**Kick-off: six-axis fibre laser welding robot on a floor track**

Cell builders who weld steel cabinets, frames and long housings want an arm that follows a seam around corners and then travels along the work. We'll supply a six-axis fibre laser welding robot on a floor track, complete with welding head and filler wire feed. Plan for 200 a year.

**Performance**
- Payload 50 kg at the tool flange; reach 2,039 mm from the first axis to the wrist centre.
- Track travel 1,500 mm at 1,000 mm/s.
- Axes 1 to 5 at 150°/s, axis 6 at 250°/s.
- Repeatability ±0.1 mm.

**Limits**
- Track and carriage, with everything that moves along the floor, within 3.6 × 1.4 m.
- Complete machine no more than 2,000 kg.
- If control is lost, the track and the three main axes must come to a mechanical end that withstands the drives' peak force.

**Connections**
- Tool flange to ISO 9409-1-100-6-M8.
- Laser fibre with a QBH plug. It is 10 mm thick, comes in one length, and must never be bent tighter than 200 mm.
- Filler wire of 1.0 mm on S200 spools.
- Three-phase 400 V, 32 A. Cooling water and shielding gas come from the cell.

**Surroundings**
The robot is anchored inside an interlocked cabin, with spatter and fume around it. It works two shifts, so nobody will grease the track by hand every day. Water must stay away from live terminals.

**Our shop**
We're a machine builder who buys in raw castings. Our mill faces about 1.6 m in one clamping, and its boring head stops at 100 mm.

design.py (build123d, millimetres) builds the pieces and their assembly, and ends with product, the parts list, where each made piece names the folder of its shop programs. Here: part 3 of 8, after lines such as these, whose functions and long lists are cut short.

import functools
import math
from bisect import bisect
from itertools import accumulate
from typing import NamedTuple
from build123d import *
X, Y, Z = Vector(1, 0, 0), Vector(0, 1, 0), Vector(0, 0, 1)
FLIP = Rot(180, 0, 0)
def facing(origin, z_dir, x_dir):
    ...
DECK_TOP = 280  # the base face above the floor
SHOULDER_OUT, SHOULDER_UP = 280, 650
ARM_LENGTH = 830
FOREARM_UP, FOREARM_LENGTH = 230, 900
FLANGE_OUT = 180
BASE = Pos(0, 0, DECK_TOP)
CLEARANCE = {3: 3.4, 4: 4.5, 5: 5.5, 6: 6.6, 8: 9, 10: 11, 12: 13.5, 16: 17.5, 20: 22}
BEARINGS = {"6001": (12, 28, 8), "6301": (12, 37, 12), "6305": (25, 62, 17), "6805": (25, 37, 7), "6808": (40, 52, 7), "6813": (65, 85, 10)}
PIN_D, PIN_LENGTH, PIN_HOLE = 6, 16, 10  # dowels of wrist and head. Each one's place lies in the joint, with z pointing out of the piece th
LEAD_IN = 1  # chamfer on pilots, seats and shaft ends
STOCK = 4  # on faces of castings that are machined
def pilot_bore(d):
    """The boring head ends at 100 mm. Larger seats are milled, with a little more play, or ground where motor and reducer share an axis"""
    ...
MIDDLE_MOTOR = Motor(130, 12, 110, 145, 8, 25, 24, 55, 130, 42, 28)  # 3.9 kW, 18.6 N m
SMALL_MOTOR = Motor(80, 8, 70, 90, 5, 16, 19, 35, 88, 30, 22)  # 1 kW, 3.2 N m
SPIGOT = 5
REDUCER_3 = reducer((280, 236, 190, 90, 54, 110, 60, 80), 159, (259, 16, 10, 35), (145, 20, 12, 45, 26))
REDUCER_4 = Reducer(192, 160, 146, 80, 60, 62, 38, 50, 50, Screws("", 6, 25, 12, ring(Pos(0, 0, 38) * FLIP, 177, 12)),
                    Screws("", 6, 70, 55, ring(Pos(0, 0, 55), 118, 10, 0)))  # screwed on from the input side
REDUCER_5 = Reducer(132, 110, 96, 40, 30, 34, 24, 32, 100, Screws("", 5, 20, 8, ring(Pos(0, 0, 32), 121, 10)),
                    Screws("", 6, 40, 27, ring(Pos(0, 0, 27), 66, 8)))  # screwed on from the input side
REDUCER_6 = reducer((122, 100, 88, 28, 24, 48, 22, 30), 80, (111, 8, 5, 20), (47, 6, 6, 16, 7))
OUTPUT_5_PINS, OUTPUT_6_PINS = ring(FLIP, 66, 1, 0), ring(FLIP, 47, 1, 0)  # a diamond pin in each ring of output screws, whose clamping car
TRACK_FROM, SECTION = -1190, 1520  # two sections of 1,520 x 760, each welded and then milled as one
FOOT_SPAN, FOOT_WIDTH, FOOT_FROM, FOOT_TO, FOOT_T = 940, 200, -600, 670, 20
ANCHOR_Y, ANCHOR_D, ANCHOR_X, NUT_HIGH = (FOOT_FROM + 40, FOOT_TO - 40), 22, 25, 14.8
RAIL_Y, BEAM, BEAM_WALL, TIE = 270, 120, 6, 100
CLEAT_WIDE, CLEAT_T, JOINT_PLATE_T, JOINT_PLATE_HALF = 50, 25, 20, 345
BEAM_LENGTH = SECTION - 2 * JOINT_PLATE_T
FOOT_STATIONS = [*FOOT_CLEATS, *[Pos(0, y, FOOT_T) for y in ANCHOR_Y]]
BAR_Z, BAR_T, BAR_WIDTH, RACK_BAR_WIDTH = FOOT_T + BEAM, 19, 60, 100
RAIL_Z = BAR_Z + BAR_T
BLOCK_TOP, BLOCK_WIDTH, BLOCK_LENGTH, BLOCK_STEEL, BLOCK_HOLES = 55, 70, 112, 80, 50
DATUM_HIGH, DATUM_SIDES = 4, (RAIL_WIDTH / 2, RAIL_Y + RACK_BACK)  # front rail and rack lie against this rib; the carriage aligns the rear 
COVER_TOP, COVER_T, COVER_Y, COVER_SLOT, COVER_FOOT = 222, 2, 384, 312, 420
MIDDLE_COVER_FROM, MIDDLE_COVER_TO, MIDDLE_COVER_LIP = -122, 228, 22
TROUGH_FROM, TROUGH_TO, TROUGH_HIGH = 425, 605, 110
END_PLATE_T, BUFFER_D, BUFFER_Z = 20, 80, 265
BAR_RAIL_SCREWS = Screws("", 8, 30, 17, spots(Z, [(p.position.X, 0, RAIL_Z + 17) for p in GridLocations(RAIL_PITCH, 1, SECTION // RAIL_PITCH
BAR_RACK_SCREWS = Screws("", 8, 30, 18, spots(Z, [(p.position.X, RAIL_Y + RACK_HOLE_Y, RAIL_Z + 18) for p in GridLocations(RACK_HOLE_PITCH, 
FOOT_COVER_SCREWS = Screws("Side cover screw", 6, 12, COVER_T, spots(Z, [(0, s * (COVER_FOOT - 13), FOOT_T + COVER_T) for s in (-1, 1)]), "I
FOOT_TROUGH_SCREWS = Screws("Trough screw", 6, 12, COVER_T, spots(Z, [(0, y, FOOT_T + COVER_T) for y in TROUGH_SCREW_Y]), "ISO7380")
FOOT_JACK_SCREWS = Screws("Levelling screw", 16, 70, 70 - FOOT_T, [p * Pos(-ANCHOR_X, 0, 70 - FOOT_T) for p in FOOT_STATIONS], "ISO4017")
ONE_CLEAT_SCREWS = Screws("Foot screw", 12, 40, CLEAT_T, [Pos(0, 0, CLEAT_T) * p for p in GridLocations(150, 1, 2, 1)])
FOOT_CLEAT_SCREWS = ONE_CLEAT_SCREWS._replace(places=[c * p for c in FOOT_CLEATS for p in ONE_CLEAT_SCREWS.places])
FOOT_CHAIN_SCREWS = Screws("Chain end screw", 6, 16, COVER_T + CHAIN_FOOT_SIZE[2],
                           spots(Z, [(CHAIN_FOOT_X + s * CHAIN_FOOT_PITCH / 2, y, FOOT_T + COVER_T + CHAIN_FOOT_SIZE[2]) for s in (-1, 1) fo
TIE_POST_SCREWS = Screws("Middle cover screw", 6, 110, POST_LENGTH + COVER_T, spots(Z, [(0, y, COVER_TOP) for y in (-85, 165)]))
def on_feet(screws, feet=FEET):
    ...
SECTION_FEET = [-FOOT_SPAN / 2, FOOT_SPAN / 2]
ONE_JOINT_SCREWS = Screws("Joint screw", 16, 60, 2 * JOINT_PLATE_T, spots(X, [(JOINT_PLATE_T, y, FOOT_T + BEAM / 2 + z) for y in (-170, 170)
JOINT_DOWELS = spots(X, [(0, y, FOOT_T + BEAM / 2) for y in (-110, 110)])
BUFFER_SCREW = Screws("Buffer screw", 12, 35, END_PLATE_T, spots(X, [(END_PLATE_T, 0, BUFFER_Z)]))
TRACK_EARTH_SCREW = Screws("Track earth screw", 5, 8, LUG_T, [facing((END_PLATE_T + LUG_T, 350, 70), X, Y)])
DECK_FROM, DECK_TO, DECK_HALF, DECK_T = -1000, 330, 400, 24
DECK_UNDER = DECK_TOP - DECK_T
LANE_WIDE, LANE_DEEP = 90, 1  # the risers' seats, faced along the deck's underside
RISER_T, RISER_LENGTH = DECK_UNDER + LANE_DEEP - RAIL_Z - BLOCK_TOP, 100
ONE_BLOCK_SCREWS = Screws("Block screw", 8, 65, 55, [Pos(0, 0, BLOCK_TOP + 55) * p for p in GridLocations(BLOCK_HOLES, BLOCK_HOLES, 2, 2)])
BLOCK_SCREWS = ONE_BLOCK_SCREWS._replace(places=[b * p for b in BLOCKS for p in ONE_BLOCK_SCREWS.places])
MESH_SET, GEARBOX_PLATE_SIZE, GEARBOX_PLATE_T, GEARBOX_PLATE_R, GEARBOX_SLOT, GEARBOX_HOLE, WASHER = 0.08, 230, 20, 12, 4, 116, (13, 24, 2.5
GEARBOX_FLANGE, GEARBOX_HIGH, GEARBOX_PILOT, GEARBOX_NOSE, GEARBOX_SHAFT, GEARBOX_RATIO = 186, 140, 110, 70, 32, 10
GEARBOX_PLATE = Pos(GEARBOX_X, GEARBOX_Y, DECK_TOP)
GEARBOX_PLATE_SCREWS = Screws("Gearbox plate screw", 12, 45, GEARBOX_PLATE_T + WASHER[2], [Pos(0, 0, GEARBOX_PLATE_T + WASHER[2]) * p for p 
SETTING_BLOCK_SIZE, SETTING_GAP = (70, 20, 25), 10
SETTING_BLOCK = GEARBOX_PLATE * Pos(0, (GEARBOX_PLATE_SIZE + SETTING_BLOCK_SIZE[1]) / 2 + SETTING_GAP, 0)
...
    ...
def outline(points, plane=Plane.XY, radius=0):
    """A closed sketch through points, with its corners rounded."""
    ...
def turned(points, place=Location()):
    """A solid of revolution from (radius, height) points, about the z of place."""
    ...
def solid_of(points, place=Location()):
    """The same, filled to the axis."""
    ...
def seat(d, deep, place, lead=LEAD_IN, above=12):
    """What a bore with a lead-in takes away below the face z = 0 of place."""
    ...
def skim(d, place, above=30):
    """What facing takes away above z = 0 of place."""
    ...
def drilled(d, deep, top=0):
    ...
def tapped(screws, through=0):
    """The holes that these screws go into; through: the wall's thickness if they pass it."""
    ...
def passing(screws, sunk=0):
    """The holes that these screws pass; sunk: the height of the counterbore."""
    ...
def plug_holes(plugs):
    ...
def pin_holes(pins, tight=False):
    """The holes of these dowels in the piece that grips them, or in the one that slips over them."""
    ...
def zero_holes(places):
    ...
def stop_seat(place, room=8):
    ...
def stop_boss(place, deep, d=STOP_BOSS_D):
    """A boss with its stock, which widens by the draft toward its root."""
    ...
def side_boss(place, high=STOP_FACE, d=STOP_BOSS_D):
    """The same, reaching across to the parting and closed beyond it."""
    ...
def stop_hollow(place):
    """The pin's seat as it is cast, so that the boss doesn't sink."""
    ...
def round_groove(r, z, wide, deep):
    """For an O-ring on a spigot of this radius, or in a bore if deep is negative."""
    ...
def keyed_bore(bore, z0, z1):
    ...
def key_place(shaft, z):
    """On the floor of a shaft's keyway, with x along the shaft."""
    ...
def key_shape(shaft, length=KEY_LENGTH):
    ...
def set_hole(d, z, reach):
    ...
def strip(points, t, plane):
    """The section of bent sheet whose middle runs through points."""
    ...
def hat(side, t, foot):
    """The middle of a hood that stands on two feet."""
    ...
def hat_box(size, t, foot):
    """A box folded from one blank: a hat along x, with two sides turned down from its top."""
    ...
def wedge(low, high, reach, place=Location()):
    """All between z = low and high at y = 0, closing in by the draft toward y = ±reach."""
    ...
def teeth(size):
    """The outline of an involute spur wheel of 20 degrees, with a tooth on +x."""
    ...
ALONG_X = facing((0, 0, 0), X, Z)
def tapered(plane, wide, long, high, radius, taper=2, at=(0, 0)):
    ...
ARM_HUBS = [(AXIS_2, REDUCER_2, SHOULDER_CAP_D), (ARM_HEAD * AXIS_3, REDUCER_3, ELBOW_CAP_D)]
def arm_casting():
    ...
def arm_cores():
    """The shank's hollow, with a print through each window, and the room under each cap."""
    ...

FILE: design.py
def make_lower_arm():
    with BuildPart() as arm:
        add(arm_casting())
        add([*arm_cores(), *(through(DRAIN_D, p, 30) for p in ARM_VENTS)], mode=Mode.SUBTRACT)
        split(bisect_by=Plane.XZ.offset(-ARM_SIDE), keep=Keep.BOTTOM)
        for axis, unit, _ in ARM_HUBS:
            add(skim(unit.output_d + 8, axis, 8), mode=Mode.SUBTRACT)
            add(seat(pilot_bore(unit.spigot_d), unit.output.grip + 4, axis, above=1), mode=Mode.SUBTRACT)
        add(passing(OUTPUT_2_SCREWS, 6) + passing(OUTPUT_3_SCREWS, 6) + zero_holes(ARM_ZEROS), mode=Mode.SUBTRACT)
        add([h for s in (SHOULDER_CAP_SCREWS, ELBOW_CAP_SCREWS, ARM_COVER_SCREWS, SPOOL_BRACKET_SCREWS) for h in tapped(s)], mode=Mode.SUBTRACT)
    return arm.part


ELBOW_RING_FACE = ELBOW_FACE + REDUCER_3.flange_to
ELBOW_RING_FACED, ELBOW_PAD_FACED, ELBOW_BACK_FACED = 300, 232, [(-120, 70), (120, 70), (120, 345), (-120, 345)]


@functools.cache
def elbow_casting():
    axis, floor = facing((0, 0, 0), Y, Z), ELBOW_WEB
    with BuildPart() as elbow:
        add(body(ELBOW_ROWS, at=Plane.XZ))
        add(wedge(ELBOW_BACK - 5, ELBOW_NOSE + 5, 110, facing((0, 0, 0), X, -Z)), mode=Mode.INTERSECT)
        add(wedge(0, ELBOW_TOP + 5, 110), mode=Mode.INTERSECT)
        add(solid_of([(ELBOW_BARREL_R - 8, ELBOW_RING_FACE - STOCK), (ELBOW_BARREL_R, 0), (ELBOW_BARREL_R - 3, 8), (ELBOW_BARREL_R - 12, 12), (115, 13), (112, ELBOW_PAD + STOCK)], axis))
        add([stop_boss(STOPS_3[0], 40), *side_boss(STOPS_3[1]), *side_boss(STOP_3_WEB, STOP_3_WEB_HIGH), *side_boss(STOP_3_RIB, STOP_3_WEB_HIGH, STOP_3_RIB_D)])
        add([stop_hollow(stop) for stop in STOPS_3], mode=Mode.SUBTRACT)
        add(solid_of([(REDUCER_3.body_d / 2 - 2, -110), (REDUCER_3.body_d / 2 - 4.5, floor - 4), (REDUCER_3.body_d / 2 - 8, floor), (52, floor), (51, 0), (52, 30)], axis), mode=Mode.SUBTRACT)
    return elbow.part


@functools.cache
def elbow_core():
    walls = (BULKHEAD_BORE / 2, BULKHEAD_T, BULKHEAD), (GEAR_WALL_BORE / 2, GEAR_WALL_T, GEAR_WALL)
    with BuildPart() as core:
        add(body(ELBOW_ROOM_ROWS, at=Plane.XZ))
        add([turned([(r, -3), (r + 3, 0), (150, 0), (150, -t), (r + 3, -t), (r, 3 - t)], place) for r, t, place in walls], mode=Mode.SUBTRACT)
        add(solid_of([(STOP_PIN_D / 2 + 8, -STOP_SUNK - 8), (STOP_BOSS_D / 2 + 4, 0)], STOPS_3[0]), mode=Mode.SUBTRACT)  # the rear stop's boss, clear of the roll tube
    return core.part


def make_elbow_housing():
    ring_face, nose = AXIS_3 * Pos(0, 0, REDUCER_3.flange_to) * FLIP, facing((ELBOW_NOSE, 0, FOREARM_UP), X, Z)
    with BuildPart() as elbow:
        add(elbow_casting())
        add([elbow_core(), *(through(DRAIN_D, p, BULKHEAD_T) for p in BULKHEAD_DRAINS), *(through(DRAIN_D, p, 90) for p in BARREL_HOLES)], mode=Mode.SUBTRACT)
        split(bisect_by=Plane.YZ.offset(ELBOW_NOSE), keep=Keep.BOTTOM)
        split(bisect_by=Plane.XY.offset(ELBOW_TOP), keep=Keep.BOTTOM)
        split(bisect_by=Plane.YZ.offset(ELBOW_FLAT))
        extrude(outline(ELBOW_BACK_FACED, Plane.YZ.offset(GEAR_PLATE_SEAT)), amount=-30, mode=Mode.SUBTRACT)
        add([skim(ELBOW_RING_FACED, ring_face, 40), skim(ELBOW_PAD_FACED, ELBOW_MOTOR * FLIP, 6)], mode=Mode.SUBTRACT)
        add(seat(REDUCER_3.body_d, REDUCER_3.length - REDUCER_3.flange_to + 3, ring_face), mode=Mode.SUBTRACT)
        add(seat(MIDDLE_MOTOR.pilot, ELBOW_PAD - ELBOW_WEB + 1, ELBOW_MOTOR * FLIP, above=1), mode=Mode.SUBTRACT)
        add(seat(pilot_bore(REDUCER_4.body_d), REDUCER_4.length - REDUCER_4.flange_to + 2, nose), mode=Mode.SUBTRACT)
        add([h for s in (CASE_3_SCREWS, CASE_4_SCREWS, ELBOW_MOTOR_SCREWS, GEAR_PLATE_SCREWS, TOP_SCREWS) for h in tapped(s)] + plug_holes(ELBOW_PLUGS + ROLL_PLUGS + WALL_PLUGS), mode=Mode.SUBTRACT)
        add([seat(GEAR_SEAL[1], GEAR_SEAL_DEEP, GEAR_WALL, above=1), *stop_seat(STOPS_3[0]), *stop_seat(STOPS_3[1]), *pin_holes(GEAR_PLATE_PINS, True), *zero_holes(ELBOW_ZEROS)], mode=Mode.SUBTRACT)
    return elbow.part


@functools.cache
def rear_cover_casting():
    return body(REAR_COVER_ROWS, start=(16, "flat"), draft=0, at=Plane.XZ)


@functools.cache
def rear_cover_core():
    w = REAR_COVER_WALL
    rows = [(x + w * (k == 0), z0 + w, z1 - w, y0 + w, y1 - w, n * (0.95 + 0.023 * n)) for k, (x, z0, z1, y0, y1, n) in enumerate(REAR_COVER_ROWS)]  # squarer inside, for an even wall
    x, z0, z1, y0, y1, n = rows[-1]
    with BuildPart() as core:
        add(body(rows, start=(16 - w, "flat"), draft=0, at=Plane.XZ))
        add(tapered(Plane((x, 0, (z0 + z1) / 2), Y, X), y1 - y0 - 16, z1 - z0 - 16, 50, 60, 3))  # its print
    return core.part


def make_rear_cover():
    with BuildPart() as cover:
        add(rear_cover_casting())
        add(rear_cover_core(), mode=Mode.SUBTRACT)
        split(bisect_by=Plane.YZ.offset(GEAR_PLATE_BACK), keep=Keep.BOTTOM)
        add(passing(REAR_COVER_SCREWS) + [skim(SPOT_FACE_D, p) for p in REAR_COVER_SCREWS.places], mode=Mode.SUBTRACT)
        with Locations(COVER_ENTRY):
            Box(*ENTRY_SIZE[:2], 3 * ENTRY_SIZE[2], mode=Mode.SUBTRACT)
    return cover.part


FOREARM_SPIGOT, FOREARM_SPIGOT_D, FOREARM_NOSE_BORE = 8, BEARINGS["6305"][1] - MILLED_PLAY, 46
FORK_FACE, HEAD_SEAT_R, HEAD_SEAT_WIDE = facing((FORK_FROM, 0, 0), X, Z), 60.2, 6
FOREARM_NOSE, FOREARM_SEAL_DEEP = FORK_FACE * Pos(0, 0, FOREARM_SPIGOT), FOREARM_SEAL[2] + 2


@functools.cache
def forearm_casting():
    a, b, flange, t, r = FOREARM_FROM, FORK_FROM, FOREARM_FLANGE_R, FOREARM_ROOT_T, FOREARM_R
    with BuildPart() as forearm:
        with BuildSketch(Plane.XY):
            with BuildLine():
                Polyline((a + t + 10, r - 1), (a + t + 5, r), (a + t + 2, flange - 1), (a + t - 1, flange), (a - 2, flange), (a - 5.5, 35), (a - 5.5, 0), (b + FOREARM_SPIGOT + 4, 0), (b + FOREARM_SPIGOT + 3, 34), (b + 6, 36), (b + 2, flange),
                         (b - 12, flange), (b - 15, flange - 1), (b - 18, r + 1), (b - 24, r))
                ThreePointArc((a + t + 10, r - 1), ((a + b) / 2, r + 2), (b - 24, r))
            make_face()
        revolve(axis=Axis.X)
    return forearm.part


@functools.cache
def forearm_core():
    a, b, r = FOREARM_FROM, FORK_FROM, FOREARM_R - FOREARM_WALL
    return turned([(0, a - 52), (36, a - 50), (36, a + 14), (r, a + 36), (r + 1, b - 110), (r, b - 40), (FOREARM_NOSE_BORE / 2, b - 10), (FOREARM_NOSE_BORE / 2, b + 55), (0, b + 56)], ALONG_X)


def make_forearm():
    spigot = FOREARM_SPIGOT_D / 2
    with BuildPart() as forearm:
        add(forearm_casting())
        add(forearm_core(), mode=Mode.SUBTRACT)
        split(bisect_by=Plane.YZ.offset(FOREARM_FROM))
        add(turned([(0, FOREARM_SPIGOT), (spigot - LEAD_IN, FOREARM_SPIGOT), (spigot, FOREARM_SPIGOT - LEAD_IN), (spigot, 0), (90, 0), (90, 20), (0, 20)], FORK_FACE), mode=Mode.SUBTRACT)
        add([seat(REDUCER_4.spigot_d, SPIGOT + 1, AXIS_4), seat(FOREARM_SEAL[1], FOREARM_SEAL_DEEP, FOREARM_NOSE)], mode=Mode.SUBTRACT)
        grip = FORK_SCREWS.grip
        add(turned([(HEAD_SEAT_R, -grip), (90, -grip), (90, -grip - HEAD_SEAT_WIDE), (HEAD_SEAT_R, -grip - HEAD_SEAT_WIDE)], FORK_FACE), mode=Mode.SUBTRACT)  # the heads' seat
        add(passing(FORK_SCREWS) + tapped(OUTPUT_4_SCREWS) + zero_holes(FOREARM_ZEROS), mode=Mode.SUBTRACT)
        add([through(DRIVER_HOLE, p, FOREARM_ROOT_T + 6) for p in DRIVER_HOLES] + [through(PIN_D, p * FLIP, grip) for p in FORK_PINS], mode=Mode.SUBTRACT)
    return forearm.part


@functools.cache
def fork_casting():
    with BuildPart() as fork:
        add(body(FORK_NECK_ROWS, end=(24, "y")))
        add(wedge(FORK_FROM - 4, 0, 100, facing((0, 0, 0), X, Y)), mode=Mode.INTERSECT)
        add(body(LEFT_CHEEK_ROWS, start=(57, "y"), end=(LEFT_CHEEK_R, "y")))
        add(body(RIGHT_CHEEK_ROWS, start=(56, "y"), end=(RIGHT_CHEEK_R, "y")))
        add(wedge(-CHEEK_OUT - 5, CHEEK_OUT + 5, 100, facing((0, 0, 0), Y, X)), mode=Mode.INTERSECT)
    return fork.part


@functools.cache
def fork_cores():
    """The gear room with its three prints and a pocket in the left cheek, and one core through both eyes."""
    with BuildPart() as room:
        add(turned([(0, FORK_FROM - 46), (FORK_ROOM_D / 2, FORK_FROM - 45), (FORK_ROOM_D / 2, FORK_ROOM_END - 5), (FORK_ROOM_D / 2 - 5, FORK_ROOM_END), (0, FORK_ROOM_END + 1)], ALONG_X))
        add([turned([(0, 0), (22, 0), (22, 125), (0, 126)], p) for p in (BEND_CROSS, FLANGE_CROSS * Pos(-6, 0, 0))])
        add(tapered(Plane((-120, 124, 0), X, -Y), 34, 50, 68, 14, 1))
        add(tapered(Plane((-150, 122, 0), X, -Y), 80, 30, 22, 6, 1))
    return room.part, turned([(0, -126), (35, -125), (35, -30), (51, 30), (51, 125), (0, 126)], facing((0, 0, 0), Y, X))

CASE_SEAT, CASE_DEEP, TRUNNION_WAY, CARTRIDGE_DEEP, NOSE_SEAT_FLOOR = CHEEK_OUT - BEND_HALF - REDUCER_5.flange_from, 22, 78, 50, INNER_SHAFT_TO + 1
NOSE_SEAT, NOSE_LEAD_D = facing((FORK_ROOM_END + 2, 0, 0), -X, Z), 20  # the third needle bush is pressed in here before the shafts go in
NOSE_SEAT_D = BUSH_D - 0.03  # R6: a drawn cup takes a tighter seat in aluminium than in steel
TRUNNION_SEAT_D, TRUNNION_SEAT_DEEP = BEARINGS["6813"][1], CHEEK_OUT - TRUNNION_BEARING_Z + 1.5  # H7 and deeper than the bearing, which floats: the reducer alone locates axis 5


def make_fork():
    left, right = facing((0, CHEEK_OUT, 0), Y, X), facing((0, -CHEEK_OUT, 0), -Y, X)
    with BuildPart() as fork:
        add(fork_casting())
        add(list(fork_cores()), mode=Mode.SUBTRACT)
        split(bisect_by=Plane.YZ.offset(FORK_FROM))
        split(bisect_by=Plane(left), keep=Keep.BOTTOM)
        split(bisect_by=Plane(right), keep=Keep.BOTTOM)
        add(seat(BEARINGS["6305"][1], FOREARM_SPIGOT + BEARINGS["6305"][2], facing((FORK_FROM, 0, 0), -X, Z)), mode=Mode.SUBTRACT)
        add([skim(NOSE_SEAT_D, facing((NOSE_SEAT_FLOOR, 0, 0), -X, Z), 16), turned(drilled(NOSE_LEAD_D, 0, 6), NOSE_SEAT * Pos(0, 0, 1.2))], mode=Mode.SUBTRACT)
        add(skim(REDUCER_5.flange_d + 2, left * Pos(0, 0, -CASE_SEAT)), mode=Mode.SUBTRACT)
        add(seat(pilot_bore(REDUCER_5.body_d), CASE_DEEP, left * Pos(0, 0, -CASE_SEAT), above=1), mode=Mode.SUBTRACT)
        add(seat(TRUNNION_SEAT_D, TRUNNION_SEAT_DEEP, right), mode=Mode.SUBTRACT)
        add(skim(TRUNNION_WAY, FLANGE_PIVOT * Pos(0, 0, CHEEK_IN - 2), CHEEK_OUT), mode=Mode.SUBTRACT)
        for cross in (BEND_CROSS, FLANGE_CROSS):
            add(skim(CARTRIDGE_FLANGE + 2, cross * Pos(0, 0, CARTRIDGE_SEAT)), mode=Mode.SUBTRACT)
            add(seat(CARTRIDGE_D, CARTRIDGE_DEEP, cross * Pos(0, 0, CARTRIDGE_SEAT), above=1), mode=Mode.SUBTRACT)
        add([h for s in (FORK_SCREWS, CASE_5_SCREWS, BEND_CARTRIDGE_SCREWS, FLANGE_CARTRIDGE_SCREWS, LEFT_COVER_SCREWS, RIGHT_COVER_SCREWS, LEFT_IDLER_SCREW, RIGHT_IDLER_SCREW) for h in tapped(s)], mode=Mode.SUBTRACT)
        add(pin_holes(FORK_PINS, True) + plug_holes(FORK_PLUGS) + zero_holes(FORK_ZEROS), mode=Mode.SUBTRACT)
    return fork.part


BEND_FACED, TRUNNION_DEEP = 140, 26
INPUT_SEAT_D, INPUT_SEAT_FROM, INPUT_MOUTH = BEARINGS["6301"][1], 18, facing((58, 0, 0), X, Z)  # H7: the bearing slides in, and the reducer's hub locates it


@functools.cache
def bend_casting():
    with BuildPart() as bend:
        add(body(BEND_ROWS, start=(56, "y")))
        add(wedge(-100, BEND_NOSE + 4, 100, facing((0, 0, 0), X, Y)), mode=Mode.INTERSECT)
    return bend.part


@functools.cache
def bend_core():
    with BuildPart() as core:
        add(turned([(0, 0), (15, 0), (15, 55), (17, 58), (22, 58.3), (30, 70), (34, 100), (44, 114), (46, BEND_NOSE + 60), (0, BEND_NOSE + 62)], ALONG_X))
        add(turned([(0, -81), (16, -80), (16, -19), (28, -16), (32, -12), (32, 12), (28, 16), (16, 19), (16, 80), (0, 81)], FLANGE_PIVOT))
    return core.part


def make_bend_body():
    nose = facing((BEND_NOSE, 0, 0), X, Z)
    with BuildPart() as bend:
        add(bend_casting())
        add(bend_core(), mode=Mode.SUBTRACT)
        split(bisect_by=Plane(nose), keep=Keep.BOTTOM)
        add([skim(BEND_FACED, p) for p in (AXIS_5, FLANGE_PIVOT * Pos(0, 0, BEND_HALF))], mode=Mode.SUBTRACT)
        add(seat(REDUCER_6.body_d, REDUCER_6.length - REDUCER_6.flange_to + 1, nose), mode=Mode.SUBTRACT)
        add(seat(INPUT_SEAT_D, INPUT_MOUTH.position.X - INPUT_SEAT_FROM, INPUT_MOUTH, above=4), mode=Mode.SUBTRACT)
        add(seat(TRUNNION_PILOT, TRUNNION_DEEP, FLANGE_PIVOT * Pos(0, 0, BEND_HALF)), mode=Mode.SUBTRACT)
        add(seat(REDUCER_5.spigot_d, SPIGOT + 1, AXIS_5), mode=Mode.SUBTRACT)
        add([h for s in (CASE_6_SCREWS, OUTPUT_5_SCREWS, TRUNNION_SCREWS.at(FLANGE_PIVOT)) for h in tapped(s)], mode=Mode.SUBTRACT)
        add(pin_holes([AXIS_5 * p for p in OUTPUT_5_PINS]) + plug_holes(BEND_PLUGS) + zero_holes(BEND_ZEROS), mode=Mode.SUBTRACT)
    return bend.part


def cover_outline(size, inset, plane):
    apex, large, small = size
    with BuildSketch(plane) as sketch:
        SlotCenterToCenter(-apex, 2 * (small - inset))
        with Locations((-apex / 2, 0)):
            Circle(large - inset)
        fillet([v for v in sketch.vertices() if apex / 2 + 1 < v.X < -apex / 2 - 1], 40)
    return Pos(apex / 2, 0, 0) * sketch.sketch


@functools.cache
def wrist_cover_casting(size, side):
    face = Plane((0, side * CHEEK_OUT, 0), X, Y * side)
    with BuildPart() as cover:
        extrude(cover_outline(size, 0, face.offset(-3)), amount=COVER_RIM + 3, taper=3)
        extrude(cover_outline(size, 12, face), amount=WRIST_COVER_HIGH, taper=7)
        fillet(cover.faces().sort_by(Axis(face.origin, face.z_dir))[-1].edges(), 9)
    return cover.part


@functools.cache
def wrist_cover_core(size, side):
    face = Plane((0, side * CHEEK_OUT, 0), X, Y * side)
    with BuildPart() as core:
        extrude(cover_outline(size, 12 + WRIST_COVER_WALL, face.offset(-3)), amount=WRIST_COVER_HIGH + 3 - WRIST_COVER_WALL, taper=8)
        fillet(core.faces().sort_by(Axis(face.origin, face.z_dir))[-1].edges(), 5)
        extrude(cover_outline(size, 12 + WRIST_COVER_WALL, face.offset(-3)), amount=-20, taper=3)
    return core.part


def wrist_cover(size, side, screws):
    with BuildPart() as cover:
        add(wrist_cover_casting(size, side))
        add(wrist_cover_core(size, side), mode=Mode.SUBTRACT)
        split(bisect_by=Plane((0, side * CHEEK_OUT, 0), X, Y * side))
        add(passing(screws, 2), mode=Mode.SUBTRACT)
    return cover.part


def make_left_cover():
    return wrist_cover(LEFT_COVER, 1, LEFT_COVER_SCREWS)


def make_right_cover():
    return wrist_cover(RIGHT_COVER, -1, RIGHT_COVER_SCREWS)


# ================================================================ track and carriage
def through(d, place, deep):
    return solid_of([(d / 2, -deep - 1), (d / 2, 1)], place)


def box_tube(size, wall, length, plane):
    with BuildPart() as tube:
        with BuildSketch(plane):
            RectangleRounded(size, size, 2 * wall)
            RectangleRounded(size - 2 * wall, size - 2 * wall, wall, mode=Mode.SUBTRACT)
        extrude(amount=length / 2, both=True)
    return tube.part


def make_foot():
    with BuildPart() as foot:
        with BuildSketch(), Locations((0, (FOOT_FROM + FOOT_TO) / 2)):
            RectangleRounded(FOOT_WIDTH, FOOT_TO - FOOT_FROM, 10)
        extrude(amount=FOOT_T)
        with Locations([p * Pos(ANCHOR_X, 0, 0) for p in FOOT_STATIONS]):  # for M20 floor anchors
            Hole(ANCHOR_D / 2)
        add([h for s in (FOOT_COVER_SCREWS, FOOT_TROUGH_SCREWS, FOOT_JACK_SCREWS, FOOT_CLEAT_SCREWS, FOOT_CHAIN_SCREWS) for h in tapped(s, FOOT_T)], mode=Mode.SUBTRACT)
    return foot.part


def make_beam():
    return box_tube(BEAM, BEAM_WALL, BEAM_LENGTH, Plane.YZ)


def make_cleat():
    with BuildPart() as cleat:
        Box(FOOT_WIDTH, CLEAT_WIDE, CLEAT_T, align=(Align.CENTER, Align.CENTER, Align.MIN))
        add(passing(ONE_CLEAT_SCREWS) + [through(d, Pos(s * ANCHOR_X, 0, CLEAT_T), CLEAT_T) for s, d in ((1, ANCHOR_D), (-1, CLEARANCE[FOOT_JACK_SCREWS.d]))], mode=Mode.SUBTRACT)
    return cleat.part


def make_joint_plate():
    with BuildPart() as plate:
        with BuildSketch(Plane.YZ), Locations((0, FOOT_T + BEAM / 2)):
            RectangleRounded(2 * JOINT_PLATE_HALF, BEAM, 10)
        extrude(amount=-JOINT_PLATE_T)
        add(passing(ONE_JOINT_SCREWS) + [through(BASE_DOWEL_D - DOWEL_UNDER, p, JOINT_PLATE_T) for p in JOINT_DOWELS], mode=Mode.SUBTRACT)
    return plate.part


TIE_LENGTH, TIE_Z = 2 * RAIL_Y - BEAM, FOOT_T + TIE / 2


def make_tie():
    with BuildPart() as tie:
        add(box_tube(TIE, BEAM_WALL, TIE_LENGTH, Plane.XZ))
        add(tapped(TIE_POST_SCREWS.at(Pos(0, 0, -TIE_Z)), BEAM_WALL), mode=Mode.SUBTRACT)
    return tie.part


def bar(width, *screws, datum=False):
    with BuildPart() as part:
        with Locations((-SECTION / 2, -BAR_WIDTH / 2, BAR_Z)):
            Box(SECTION, width, BAR_T, align=Align.MIN)
        if datum:
            with Locations((-SECTION / 2, DATUM_SIDES[0], RAIL_Z)):
                Box(SECTION, DATUM_SIDES[1] - DATUM_SIDES[0], DATUM_HIGH, align=Align.MIN)
        add([h for s in screws for h in tapped(s, BAR_T)], mode=Mode.SUBTRACT)
    return part.part


def make_rail_bar():
    return bar(BAR_WIDTH, BAR_RAIL_SCREWS)


def make_rack_bar():
    return bar(RACK_BAR_WIDTH, BAR_RAIL_SCREWS, BAR_RACK_SCREWS, datum=True)


def make_end_plate():
    half, shoulder, top = COVER_Y + 2, COVER_TOP + 2, BUFFER_Z + BUFFER_D / 2 + 5
    with BuildPart() as plate:
        extrude(outline([(-half, FOOT_T), (half, FOOT_T), (half, shoulder), (130, shoulder), (55, top), (-55, top), (-130, shoulder), (-half, shoulder)], Plane.YZ, 10), amount=END_PLATE_T)
        add(passing(BUFFER_SCREW) + passing(ONE_JOINT_SCREWS) + tapped(TRACK_EARTH_SCREW), mode=Mode.SUBTRACT)
    return plate.part


SECTION_COVER = SECTION - 2


def track_sheet(points, *screws):
    with BuildPart() as cover:
        extrude(strip(points, COVER_T, Plane.YZ), amount=SECTION_COVER / 2, both=True)
        add([h for s in screws for h in passing(on_feet(s, SECTION_FEET)._replace(grip=min(s.grip, 10)))], mode=Mode.SUBTRACT)
    return cover.part


def make_side_cover():
    top, low = COVER_TOP - COVER_T / 2, FOOT_T + COVER_T / 2
    return track_sheet([(COVER_SLOT, top), (COVER_Y, top), (COVER_Y, low), (COVER_FOOT, low)], FOOT_COVER_SCREWS)


def make_middle_cover():
    top, lip = COVER_TOP - COVER_T / 2, COVER_TOP - MIDDLE_COVER_LIP
    return track_sheet([(MIDDLE_COVER_FROM, lip), (MIDDLE_COVER_FROM, top), (MIDDLE_COVER_TO, top), (MIDDLE_COVER_TO, lip)], TIE_POST_SCREWS)


def make_trough():
    low = FOOT_T + COVER_T / 2
    return track_sheet([(TROUGH_FROM, TROUGH_HIGH), (TROUGH_FROM, low), (TROUGH_TO, low), (TROUGH_TO, TROUGH_HIGH)], FOOT_TROUGH_SCREWS, FOOT_CHAIN_SCREWS)


def make_riser():
    with BuildPart() as riser:
        with BuildSketch(Plane.XY.offset(BLOCK_TOP)):
            Rectangle(RISER_LENGTH, BLOCK_WIDTH)
        extrude(amount=RISER_T)
        add(passing(ONE_BLOCK_SCREWS), mode=Mode.SUBTRACT)
    return riser.part


DECK_OUTLINE, DECK_R = [(DECK_FROM, -DECK_HALF), (DECK_TO, -DECK_HALF), (DECK_TO, DECK_HALF), (DECK_FROM, DECK_HALF)], 12
DECK_LANES = [[(x, y + s * LANE_WIDE / 2) for x, s in ((DECK_FROM, -1), (DECK_TO, -1), (DECK_TO, 1), (DECK_FROM, 1))] for y in (-RAIL_Y, RAIL_Y)]


def make_deck():
    with BuildPart() as deck:
        extrude(outline(DECK_OUTLINE, Plane.XY.offset(DECK_UNDER), DECK_R), amount=DECK_T, dir=Z)
        for lane in DECK_LANES:
            extrude(outline(lane, Plane.XY.offset(DECK_UNDER)), amount=LANE_DEEP, dir=Z, mode=Mode.SUBTRACT)
        add([through(GEARBOX_HOLE, GEARBOX_PLATE, DECK_T), *tapped(FELT_STUD)], mode=Mode.SUBTRACT)
        add([through(BASE_DOWEL_D - DOWEL_UNDER, BASE * Pos(p), DECK_T) for p in BASE_DOWELS] + passing(BLOCK_SCREWS, 12), mode=Mode.SUBTRACT)
        add([h for s in (BASE_SCREWS.at(BASE), GEARBOX_PLATE_SCREWS.at(GEARBOX_PLATE), SETTING_BLOCK_SCREWS.at(SETTING_BLOCK)) for h in tapped(s, DECK_T)], mode=Mode.SUBTRACT)
        add([h for s in (HOOD_SCREWS, CABINET_SCREWS, APRON_SCREWS, SHELF_SCREWS, OILER_SCREWS.at(OILER), PUMP_SCREWS.at(OILER)) for h in tapped(s)], mode=Mode.SUBTRACT)
    return deck.part


def make_gearbox_plate():
    with BuildPart() as plate:
        with BuildSketch():
            RectangleRounded(GEARBOX_PLATE_SIZE, GEARBOX_PLATE_SIZE, GEARBOX_PLATE_R)
            with Locations([(p.position.X, p.position.Y) for p in GEARBOX_PLATE_SCREWS.places]):
                SlotCenterToCenter(GEARBOX_SLOT, CLEARANCE[GEARBOX_PLATE_SCREWS.d], rotation=90, mode=Mode.SUBTRACT)
        extrude(amount=GEARBOX_PLATE_T)
        top = Pos(0, 0, GEARBOX_PLATE_T)
        add([seat(pilot_bore(GEARBOX_PILOT), GEARBOX_PLATE_T + 1, top), *tapped(GEARBOX_SCREWS.at(top), GEARBOX_PLATE_T)], mode=Mode.SUBTRACT)
    return plate.part


def make_setting_block():
    with BuildPart() as block:
        Box(*SETTING_BLOCK_SIZE, align=(Align.CENTER, Align.CENTER, Align.MIN))
        add(passing(SETTING_BLOCK_SCREWS) + tapped(SETTING_SCREW, SETTING_BLOCK_SIZE[1]), mode=Mode.SUBTRACT)
    return block.part


def notch(wider=0):
    """The outline of a notch in a cover's rim, about the deck's face."""
    with BuildSketch() as sketch:
        RectangleRounded(NOTCH_WIDE + 2 * wider, 2 * (NOTCH_HIGH + wider), NOTCH_R + wider)
    return sketch.sketch


def hood(side, y0, y1, screws, outlet=None):
    with BuildPart() as wrap:
        extrude(strip(hat(side, HOOD_T, HOOD_FOOT), HOOD_T, Plane.XZ.offset(-y0)), amount=y1 - y0, dir=Y)
        add(passing(screws), mode=Mode.SUBTRACT)
        if outlet:
            extrude(outlet * notch(), amount=HOOD_FOOT + 1, both=True, mode=Mode.SUBTRACT)
    return wrap.part


def hood_side(side, holes=(), plane=Plane.XZ, notched=False):
    with BuildPart() as plate:
        extrude(outline(side, plane, 1.5 * HOOD_T), amount=HOOD_T, dir=plane.z_dir)
        for p in holes:
            add(through(GROMMET_HOLE, plane.location * Pos(*p, HOOD_T), HOOD_T), mode=Mode.SUBTRACT)
        if notched:
            extrude(plane.location * Pos(NOTCH_X, DECK_TOP) * notch(), amount=2 * HOOD_T, both=True, mode=Mode.SUBTRACT)
    return plate.part


def make_drive_hood():
    return hood(HOOD_SIDE, HOOD_FROM, HOOD_TO, HOOD_SCREWS)


def make_drive_hood_front():
    return hood_side(HOOD_SIDE)


def make_drive_hood_back():
    return hood_side(HOOD_SIDE, notched=True)


def make_cabinet():
    return hood(CABINET_SIDE, CABINET_FROM, CABINET_TO, CABINET_SCREWS, CABINET_OUTLET)


def make_cabinet_side():
    return hood_side(CABINET_SIDE, notched=True)


def make_apron():
    y = -DECK_HALF - APRON_T / 2
    with BuildPart() as apron:
        extrude(strip([(y, DECK_TOP), (y, APRON_BOTTOM), (y - 22, APRON_BOTTOM)], APRON_T, Plane.YZ.offset(DECK_FROM + 12)), amount=APRON_TO - DECK_FROM - 12, dir=X)
        add(passing(APRON_SCREWS), mode=Mode.SUBTRACT)
    return apron.part


def make_chain_bracket():
    y, z = DECK_HALF + SHELF_T / 2, SHELF_TOP - SHELF_T / 2
    with BuildPart() as bracket:
        extrude(strip([(y, DECK_UNDER - 4), (y, z), (TROUGH_TO, z)], SHELF_T, Plane.YZ.offset(SHELF_X)), amount=SHELF_WIDE / 2, both=True)
        add(passing(ONE_SHELF_SCREWS) + passing(CHAIN_SCREWS) + tapped(ONE_LINE_CLAMP_SCREWS.at(SHELF_CLAMP), SHELF_T), mode=Mode.SUBTRACT)
    return bracket.part


def make_oiler_cover():
    with BuildPart() as cover:
        add(hat_box(OILER_SIZE, OILER_T, 26))
        add(passing(OILER_SCREWS), mode=Mode.SUBTRACT)
    return cover.part


# ================================================================ base, turret and lower arm
CABLE_TUBE_FROM = BASE_WEB - 2


CABLE_TUBE_R, CABLE_TUBE_BORE = (CABLE_TUBE_D + PRESS) / 2, CABLE_TUBE_D + 1 - 2 * CABLE_TUBE_WALL
CABLE_TUBE_PROFILE = [(CABLE_TUBE_BORE / 2, CABLE_TUBE_FROM), (CABLE_TUBE_R - LEAD_IN, CABLE_TUBE_FROM), (CABLE_TUBE_R, CABLE_TUBE_FROM + LEAD_IN),
                      (CABLE_TUBE_R, CABLE_TUBE_TO - TUBE_LEAD_IN[1]), (CABLE_TUBE_R - TUBE_LEAD_IN[0], CABLE_TUBE_TO), (CABLE_TUBE_BORE / 2, CABLE_TUBE_TO)]


def make_cable_tube():
    return turned_piece(CABLE_TUBE_PROFILE)


STOP_PIN_PROFILE = [(0, -STOP_SUNK), (STOP_PIN_D / 2 - LEAD_IN, -STOP_SUNK), ((STOP_PIN_D + STOP_PRESS) / 2, 2 - STOP_SUNK), ((STOP_PIN_D + STOP_PRESS) / 2, STOP_SLEEVE_LENGTH),
                    (STOP_HEAD[0] / 2, STOP_SLEEVE_LENGTH), (STOP_HEAD[0] / 2, STOP_SLEEVE_LENGTH + STOP_HEAD[1] - 1), (STOP_HEAD[0] / 2 - 1, STOP_SLEEVE_LENGTH + STOP_HEAD[1]), (0, STOP_SLEEVE_LENGTH + STOP_HEAD[1])]
DOG_PLAY = 0.2
DOG_PROFILE = [(0, 0), (DOG_COLLAR[0] / 2 - 1, 0), (DOG_COLLAR[0] / 2, 1), (DOG_COLLAR[0] / 2, DOG_COLLAR[1] - DOG_PLAY), ((DOG_D - DOG_PLAY) / 2, DOG_COLLAR[1] - DOG_PLAY), ((DOG_D - DOG_PLAY) / 2, DOG_HIGH - 2),
               (DOG_D / 2 - 2, DOG_HIGH), (0, DOG_HIGH)]


def make_stop_pin():
    return turned_piece(STOP_PIN_PROFILE)


def make_stop_dog():
    return turned_piece(DOG_PROFILE)


def dog_slot(wide):
    with BuildSketch() as slot:
        SlotCenterToCenter(2 * DOG_TRAVEL - DOG_PLAY, wide)
    return slot.sketch


def make_stop_block():
    with BuildPart() as block:
        Box(*STOP_BLOCK_SIZE, align=(Align.CENTER, Align.CENTER, Align.MIN))
        extrude(dog_slot(DOG_D), amount=STOP_BLOCK_SIZE[2], mode=Mode.SUBTRACT)
        extrude(dog_slot(DOG_COLLAR[0] + 2), amount=DOG_COLLAR[1], mode=Mode.SUBTRACT)
        add(passing(STOP_BLOCK_SCREWS, STOP_BLOCK_SIZE[2]), mode=Mode.SUBTRACT)
    return block.part


def make_connector_plate():
    with BuildPart() as plate:
        with BuildSketch():
            RectangleRounded(*PLATE_SIZE, 6)
        extrude(amount=PLATE_T)
        add([through(SOCKET_D + 0.5, p, PLATE_T) for p in SOCKETS] + passing(PLATE_SCREWS), mode=Mode.SUBTRACT)
        add([h for s in (SOCKET_SCREWS, BOARD_SCREWS.at(BOARD), BATTERY_SCREWS.at(BATTERY), EARTH_SCREW) for h in tapped(s, PLATE_T)], mode=Mode.SUBTRACT)
    return plate.part


def make_battery_board():
    with BuildPart() as board:
        with BuildSketch():
            Rectangle(*BOARD_SIZE)
            with GridLocations(*BOARD_HOLES, 2, 2):
                Circle(1.6, mode=Mode.SUBTRACT)
        extrude(amount=BOARD_T)
    return board.part


def blank_profile(size):
    """The turned blank of a spur wheel."""
    tip, top, bore, c = size.module * (size.teeth / 2 + 1), size.hub + size.wide, size.bore / 2, LEAD_IN / 2
    hub = [(size.hub_d / 2 - size.lead, 0), (size.hub_d / 2, size.lead), (size.hub_d / 2, size.hub)] * bool(size.hub)
    return [(bore, c), (bore + c, 0), *hub, (tip - c, size.hub), (tip, size.hub + c), (tip, top - c), (tip - c, top), (bore + c, top), (bore, top - c)]


def spur_wheel(size):
    top = size.hub + size.wide
    with BuildPart() as wheel:
        revolve(outline(blank_profile(size), Plane.XZ), Axis.Z)
        extrude(Pos(0, 0, size.hub) * (Face(Wire.make_circle(size.module * (size.teeth / 2 + 2))) - teeth(size)), amount=size.wide, dir=Z, mode=Mode.SUBTRACT)
        if size.hub:
            add([keyed_bore(size.bore, 0, top), set_hole(SET_SCREW[size.bore][0], size.hub / 2, size.hub_d / 2 + 1)], mode=Mode.SUBTRACT)
    return wheel.part


def make_centre_gear():
    with BuildPart() as gear:
        add(spur_wheel(CENTRE_GEAR_SIZE))
        add(passing(CENTRE_GEAR_SCREWS), mode=Mode.SUBTRACT)
    return gear.part


def make_turret_pinion():
    return spur_wheel(TURRET_PINION_SIZE)


def make_roll_pinion():
    return spur_wheel(ROLL_PINION_SIZE)


def make_roll_gear():
    z, wide, deep = ROLL_RING_GROOVE
    with BuildPart() as gear:
        add(spur_wheel(ROLL_GEAR_SIZE))
        add(round_groove(ROLL_TUBE_D / 2, z, wide, -deep), mode=Mode.SUBTRACT)
    return gear.part

def make_motor_hood():
    (y, top), (_, low) = MOTOR_HOOD_SIDE[0], MOTOR_HOOD_SIDE[-1]
    y += HOOD_T / 2
    with BuildPart() as wrap:
        extrude(strip([(y, top + 30), (y, top), *MOTOR_HOOD_SIDE[1:-1], (y + 1, low)], HOOD_T, Plane.YZ.offset(SHOULDER_OUT)), amount=MOTOR_HOOD_HALF, both=True)
        add(passing(MOTOR_HOOD_SCREWS), mode=Mode.SUBTRACT)
    return wrap.part


def motor_hood_side(side, frame, holes=()):
    """An end of the hood, with an ear that is bent outward for the lower screw."""
    (wide, low, high), x, y, relief = MOTOR_HOOD_EAR, HOOD_T / 2, SHOULDER_PAD + HOOD_T / 2, 3 * HOOD_T
    with BuildPart() as plate:
        add(hood_side(MOTOR_HOOD_SIDE, holes, Plane.YZ))
        with Locations((0, SHOULDER_PAD, low - HOOD_T)):
            Box(HOOD_T, relief, high - low + 2 * HOOD_T, align=Align.MIN, mode=Mode.SUBTRACT)
        extrude(strip([(x, SHOULDER_PAD + relief), (x, y), (x + side * wide, y)], HOOD_T, Plane.XY.offset(low)), amount=high - low, dir=Z)
        add(passing(MOTOR_HOOD_SCREWS.at(frame.inverse())), mode=Mode.SUBTRACT)
    return plate.part


def make_motor_hood_front():
    return motor_hood_side(1, MOTOR_HOOD_FRONT)


def make_motor_hood_back():
    return motor_hood_side(-1, MOTOR_HOOD_BACK, [tuple(MOTOR_HOOD_HOLE.position)[1:]])


def make_hose_post():
    back, front, z, knee, waist = POST_X - POST_WIDE / 2, POST_X + POST_WIDE / 2, TURRET_DECK + POST_T / 2, POST_Y + 30, 540
    with BuildPart() as post:
        extrude(strip([(knee, z), (POST_Y, z), (POST_Y, waist)], POST_T, Plane.YZ.offset(POST_X)), amount=POST_WIDE / 2, both=True)
        extrude(outline([(back, knee), (front, knee), (-98, -200), (-98, -105), (-225, -105), (back, -190)], Plane.XY.offset(z)), amount=POST_T / 2, both=True)
        extrude(outline([(back, waist), (front, waist), (POST_X + 28, waist + 20), (POST_X + 28, POST_TOP), (POST_X - 28, POST_TOP), (POST_X - 28, waist + 20)], Plane.XZ.offset(-POST_Y)), amount=POST_T / 2, both=True)
        add(passing(POST_SCREWS_TURRET) + passing(PLUG_BOX_SCREWS.at(PLUG_BOX)) + [through(20, facing((POST_X, POST_Y + POST_T / 2, POST_TOP - 26), Y, X), POST_T)], mode=Mode.SUBTRACT)
        add(tapped(ONE_LINE_CLAMP_SCREWS.at(POST_CLAMP), POST_T), mode=Mode.SUBTRACT)
    return post.part


def make_fibre_bracket():
    """Its eye is open at the top, so that the fibre is laid in and not threaded."""
    t, y, eye = FIBRE_BRACKET_T, FIBRE_BRACKET_Y, FIBRE_EYE.position.Z
    z, knee, waist, back, front, half = TURRET_DECK + t / 2, y + 12, eye - 45, -45, -10, FIBRE_HOLE / 2 + 9
    with BuildPart() as bracket:
        extrude(strip([(knee, z), (y, z), (y, waist)], t, Plane.YZ.offset(back)), amount=front - back, dir=X)
        extrude(outline([(-95, knee), (front, knee), (front, -136), (-68, -136), (-68, -106), (-95, -106)], Plane.XY.offset(z)), amount=t / 2, both=True)
        extrude(outline([(back, waist), (front, waist), (half, eye - half), (half, eye + 18), (-half, eye + 18), (back, eye - half)], Plane.XZ.offset(-y)), amount=t / 2, both=True)
        with BuildSketch(Plane(FIBRE_EYE)):
            Circle(FIBRE_HOLE / 2)
            Rectangle(FIBRE_D + 2, FIBRE_HOLE, align=(Align.CENTER, Align.MIN))
        extrude(amount=t, both=True, mode=Mode.SUBTRACT)
        add(passing(FIBRE_BRACKET_SCREWS), mode=Mode.SUBTRACT)
    return bracket.part


def cap(d, screws, z, threads=()):
    with BuildPart() as disc:
        with BuildSketch(Plane.XZ.offset(-ARM_SIDE)):
            Circle(d / 2)
        extrude(amount=CAP_T)
        add([*passing(screws.at(Pos(0, 0, -z))), *threads], mode=Mode.SUBTRACT)
    return disc.part


def make_shoulder_cap():
    return cap(SHOULDER_CAP_D, SHOULDER_CAP_SCREWS, 0, tapped(GUIDE_FOOT_SCREWS.at(GUIDE_FOOT), CAP_T))


def make_elbow_cap():
    return cap(ELBOW_CAP_D, ELBOW_CAP_SCREWS, ARM_LENGTH)


def make_arm_cover():
    half, low, high = ARM_PAD_WIDE / 2 - 2, ARM_PAD_FROM + 4, ARM_PAD_TO - 4
    points = [(-20, low), (20, low), (half, low + 28), (half, high - 28), (20, high), (-20, high), (-55, 662), (-182, 662), (-182, 618), (-half, 590), (-half, 475), (-128, 460), (-128, 420), (-half, 408), (-half, low + 28)]
    with BuildPart() as cover:
        extrude(outline(points, Plane.XZ.offset(-ARM_SIDE), 10), amount=ARM_COVER_T, dir=-Y)
        add(passing(ARM_COVER_SCREWS) + passing(SPOOL_BRACKET_SCREWS) + tapped(ARM_CLAMP_SCREWS, ARM_COVER_T), mode=Mode.SUBTRACT)
    return cover.part


def make_spool_bracket():
    t, web = SPOOL_BRACKET_T, -112
    foot, pad = ARM_COVER_FACE - t / 2, SPOOL_Y + t / 2
    with BuildPart() as bracket:
        extrude(strip([(42, foot), (web, foot), (web, pad), (SPOOL_X - 38, pad)], t, Plane.XY.offset(SPOOL_Z)), amount=SPOOL_BRACKET_WIDE / 2, both=True)
        add(passing(SPOOL_BRACKET_SCREWS._replace(grip=t)) + passing(SPOOL_SCREW.at(SPOOL)), mode=Mode.SUBTRACT)
    return bracket.part


# ================================================================ elbow and wrist
REAR_FLOAT = 1  # the front bearing alone locates the tube shaft; the rear one's outer ring slides in an H7 seat as the forearm warms
REAR_SEAT = BEARINGS["6805"][1], BEARINGS["6805"][2] + REAR_FLOAT
ROLL_TUBE_SEAT = BEARINGS["6808"][1] - SEAT_UNDER, BEARINGS["6808"][2]


def make_gear_plate():
    back, front = behind(GEAR_PLATE_BACK) * FLIP, behind(ELBOW_BACK)
    with BuildPart() as plate:
        with BuildSketch(Plane.YZ.offset(GEAR_PLATE_BACK)), Locations((0, GEAR_PLATE_Z)):
            RectangleRounded(*GEAR_PLATE_SIZE, GEAR_PLATE_R)
        extrude(amount=GEAR_PLATE_T)
        add([seat(*REAR_SEAT, back, 0.5), seat(*ROLL_TUBE_SEAT, front, 0.5), seat(SMALL_MOTOR.pilot, GEAR_PLATE_T + 1, ROLL_MOTOR * FLIP)], mode=Mode.SUBTRACT)
        add([through(SHAFT_WAY, back, GEAR_PLATE_T), skim(RING_RELIEF[0], front * Pos(0, 0, -RING_RELIEF[1]), 2)], mode=Mode.SUBTRACT)
        add(passing(GEAR_PLATE_SCREWS, 8) + tapped(ROLL_MOTOR_SCREWS) + tapped(BRIDGE_SCREWS, GEAR_PLATE_T) + pin_holes(GEAR_PLATE_PINS), mode=Mode.SUBTRACT)
    return plate.part


def make_gasket():
    with BuildPart() as gasket:
        with BuildSketch(Plane.YZ.offset(ELBOW_BACK)):
            with Locations((0, GEAR_PLATE_Z)):
                RectangleRounded(*GEAR_PLATE_SIZE, GEAR_PLATE_R)
            with Locations((0, GEAR_PLATE_Z + 2)):
                RectangleRounded(*GASKET_WINDOW, mode=Mode.SUBTRACT)
        extrude(amount=GASKET_T)
        add(passing(GEAR_PLATE_SCREWS) + [through(CLEARANCE[PIN_D], p * FLIP, GASKET_T) for p in GEAR_PLATE_PINS], mode=Mode.SUBTRACT)
    return gasket.part


def make_motor_bridge():
    with BuildPart() as bridge:
        extrude(outline(BRIDGE_OUTLINE, Plane.YZ.offset(FLANGE_MOTOR_X), 12), amount=GEAR_PLATE_BACK - FLANGE_MOTOR_X, dir=X)
        extrude(outline([(-100, 80), (100, 80), (100, BRIDGE_STEP), (-100, BRIDGE_STEP)], Plane.YZ.offset(BEND_MOTOR_X)), amount=-50, mode=Mode.SUBTRACT)
        g, leg = BRIDGE_GAP / 2, BRIDGE_OUTLINE[0][1]
        extrude(outline([(-g, 80), (100, 80), (100, leg), (g, leg), (g, 300), (-g, 300)], Plane.YZ.offset(BRIDGE_WEB)), amount=40, mode=Mode.SUBTRACT)
        add([seat(SMALL_MOTOR.pilot + 2 * shift, 60, p * FLIP, above=1) for p, shift in ((BEND_MOTOR, BEND_MOTOR_SHIFT), (FLANGE_MOTOR, 0))], mode=Mode.SUBTRACT)
        add(passing(BRIDGE_SCREWS) + tapped(BEND_MOTOR_SCREWS, BRIDGE_WEB - BEND_MOTOR_X) + tapped(FLANGE_MOTOR_SCREWS) + tapped(STANDOFFS), mode=Mode.SUBTRACT)
    return bridge.part


def make_top_plate():
    t, z, right, left, front = TOP_PLATE_T, ELBOW_TOP + TOP_PLATE_T / 2, TOP_PLATE_RIGHT, TOP_PLATE_LEFT, TOP_PLATE_FRONT
    neck, leg, wide = TOP_PLATE_KNEE + 40, 50, FEEDER_SIZE[1]
    tail = Vector(TOP_PLATE_KNEE, z) + Vector(-TOP_PLATE_TAIL, 0).rotate(Axis.Z, FEEDER_TILT)
    with BuildPart() as plate:
        extrude(strip([(neck, z), (TOP_PLATE_KNEE, z), (tail.X, tail.Y)], t, Plane.XZ.offset(-right)), amount=wide, dir=Y)
        extrude(outline([(neck, right), (front - 12, right), (front, right + 12), (front, left - 30), (front - leg, left - 30), (-10, 115), (-60, right + wide), (neck, right + wide)], Plane.XY.offset(z)), amount=t / 2, both=True)
        extrude(strip([(left - 30, z), (left, z), (left, TOP_PLATE_LEG)], t, Plane.YZ.offset(front - leg)), amount=leg, dir=X)
        add(passing(TOP_SCREWS) + passing(FEEDER_SCREWS.at(FEEDER)) + [h for s in (DISTRIBUTOR_SCREWS, HOSE_BOX_SCREWS) for h in tapped(s.at(HOSE_BOX), t)], mode=Mode.SUBTRACT)
        add(through(24, facing((front - leg / 2, left + t / 2, TOP_PLATE_LEG + 30), Y, X), t), mode=Mode.SUBTRACT)  # for a hose tie
    return plate.part


def make_hose_box():
    t, top = HOSE_BOX_T, HOSE_BOX.inverse() * ELBOW_FITTING
    with BuildPart() as box:
        add(hat_box(HOSE_BOX_SIZE, t, 26))
        add([through(GROMMET_HOLE, HOSE_BOX_HOLE * Pos(0, 0, t / 2), t), through(FITTING_HOLE, top, t)], mode=Mode.SUBTRACT)
        with BuildSketch(Plane.XZ), Locations((DISTRIBUTOR_X, 0)):
            SlotCenterToCenter(2 * DISTRIBUTOR_PLUGS[0].position.Z, PLUG_D + 1, rotation=90)
        extrude(amount=HOSE_BOX_SIZE[1], both=True, mode=Mode.SUBTRACT)
        add(passing(HOSE_BOX_SCREWS) + passing(FITTING_SCREWS.at(top * Pos(0, 0, -t))), mode=Mode.SUBTRACT)
    return box.part


def keyed_shaft(d, bore, z0, z1, keys):
    with BuildPart() as shaft:
        with BuildSketch(Plane.XY.offset(z0)):
            Circle((d + SEAT_OVER) / 2)
            if bore:
                Circle(bore / 2, mode=Mode.SUBTRACT)
        extrude(amount=z1 - z0)
        chamfer(shaft.edges().filter_by(GeomType.CIRCLE).filter_by(lambda e: e.radius > d / 2 - 0.01), 0.3)
        add([key_place(d, z) * key_shape(d) for z in keys], mode=Mode.SUBTRACT)
    return shaft.part


def make_roll_tube():
    return keyed_shaft(ROLL_TUBE_D, ROLL_TUBE_D - 2 * ROLL_TUBE_WALL, 0, ROLL_TUBE_TO - ROLL_TUBE_FROM, ROLL_TUBE_KEYS)


def make_tube_shaft():
    with BuildPart() as shaft:
        add(keyed_shaft(TUBE_SHAFT_D, TUBE_SHAFT_BORE, 0, TUBE_SHAFT_TO - TUBE_SHAFT_FROM, TUBE_SHAFT_KEYS))
        for d, deep in ((BUSH_WAY_D, BUSH_WAY_DEEP), (BUSH_D - SEAT_UNDER, BUSH_SEAT_DEEP)):
            add([turned(drilled(d, deep), end) for end in TUBE_SHAFT_ENDS], mode=Mode.SUBTRACT)
    return shaft.part


def make_inner_shaft():
    return keyed_shaft(CROSS_D, 0, 0, INNER_SHAFT_TO - INNER_SHAFT_FROM, INNER_SHAFT_KEYS)


def make_cross_shaft():
    return keyed_shaft(CROSS_D, 0, CROSS_FROM, CROSS_TO, CROSS_KEYS)


CROSS_SEAL_Z = MITRE_BACK + BEARINGS["6001"][2] + 1


def twin_seats(start):
    """Bores for two 6001 bearings and the lip seal between them, from the outer end inward. H7: the outer rings slide, each away from its shoulder."""
    _, d, wide = BEARINGS["6001"]
    r, web, seal, end, inner, floor = d / 2, CROSS_WAY / 2, CROSS_SEAL[1] / 2, CARTRIDGE_END, MITRE_BACK + wide, CROSS_SEAL_Z + CROSS_SEAL[2]
    return [(r + 0.5, end), (r, end - 0.5), (r, end - wide), (web, end - wide), (web, floor), (seal, floor), (seal, inner + 0.5), (seal + 0.5, inner), (r, inner), (r, start + 0.5), (r + 0.5, start)]


CARTRIDGE_PROFILE = [(CARTRIDGE_D / 2 - 1, MITRE_BACK), ((CARTRIDGE_D - PLAY) / 2, MITRE_BACK + 1), ((CARTRIDGE_D - PLAY) / 2, CARTRIDGE_SEAT), (CARTRIDGE_FLANGE / 2, CARTRIDGE_SEAT),
                     (CARTRIDGE_FLANGE / 2, CARTRIDGE_END - 0.5), (CARTRIDGE_FLANGE / 2 - 0.5, CARTRIDGE_END), *twin_seats(MITRE_BACK)]
TRUNNION_R, TRUNNION_STEP = (BEARINGS["6813"][0] + SEAT_OVER) / 2, TRUNNION_BEARING_Z + BEARINGS["6813"][2]
TRUNNION_PROFILE = [(TRUNNION_PILOT / 2 - 0.5, TRUNNION_FROM), ((TRUNNION_PILOT - PLAY) / 2, TRUNNION_FROM + 0.5), ((TRUNNION_PILOT - PLAY) / 2, BEND_HALF), (TRUNNION_R - 1, BEND_HALF), (TRUNNION_R, BEND_HALF + 1), (TRUNNION_R, TRUNNION_STEP),
                    (TRUNNION_COLLAR / 2, TRUNNION_STEP), (TRUNNION_COLLAR / 2, CARTRIDGE_END - 0.5), (TRUNNION_COLLAR / 2 - 0.5, CARTRIDGE_END), *twin_seats(TRUNNION_FROM)]


def turned_piece(profile, holes=()):
    with BuildPart() as piece:
        revolve(outline(profile, Plane.XZ), Axis.Z)
        if holes:
            add(holes, mode=Mode.SUBTRACT)
    return piece.part


def make_cartridge():
    return turned_piece(CARTRIDGE_PROFILE, [round_groove((CARTRIDGE_D - PLAY) / 2, *CARTRIDGE_GROOVE), *passing(CARTRIDGE_SCREWS)])


def make_trunnion():
    return turned_piece(TRUNNION_PROFILE, [round_groove((TRUNNION_PILOT - PLAY) / 2, TRUNNION_RING_Z, *CARTRIDGE_GROOVE[1:]), *passing(TRUNNION_SCREWS, 7)])


TOOL_T = FLANGE_OUT - FLANGE_FACE
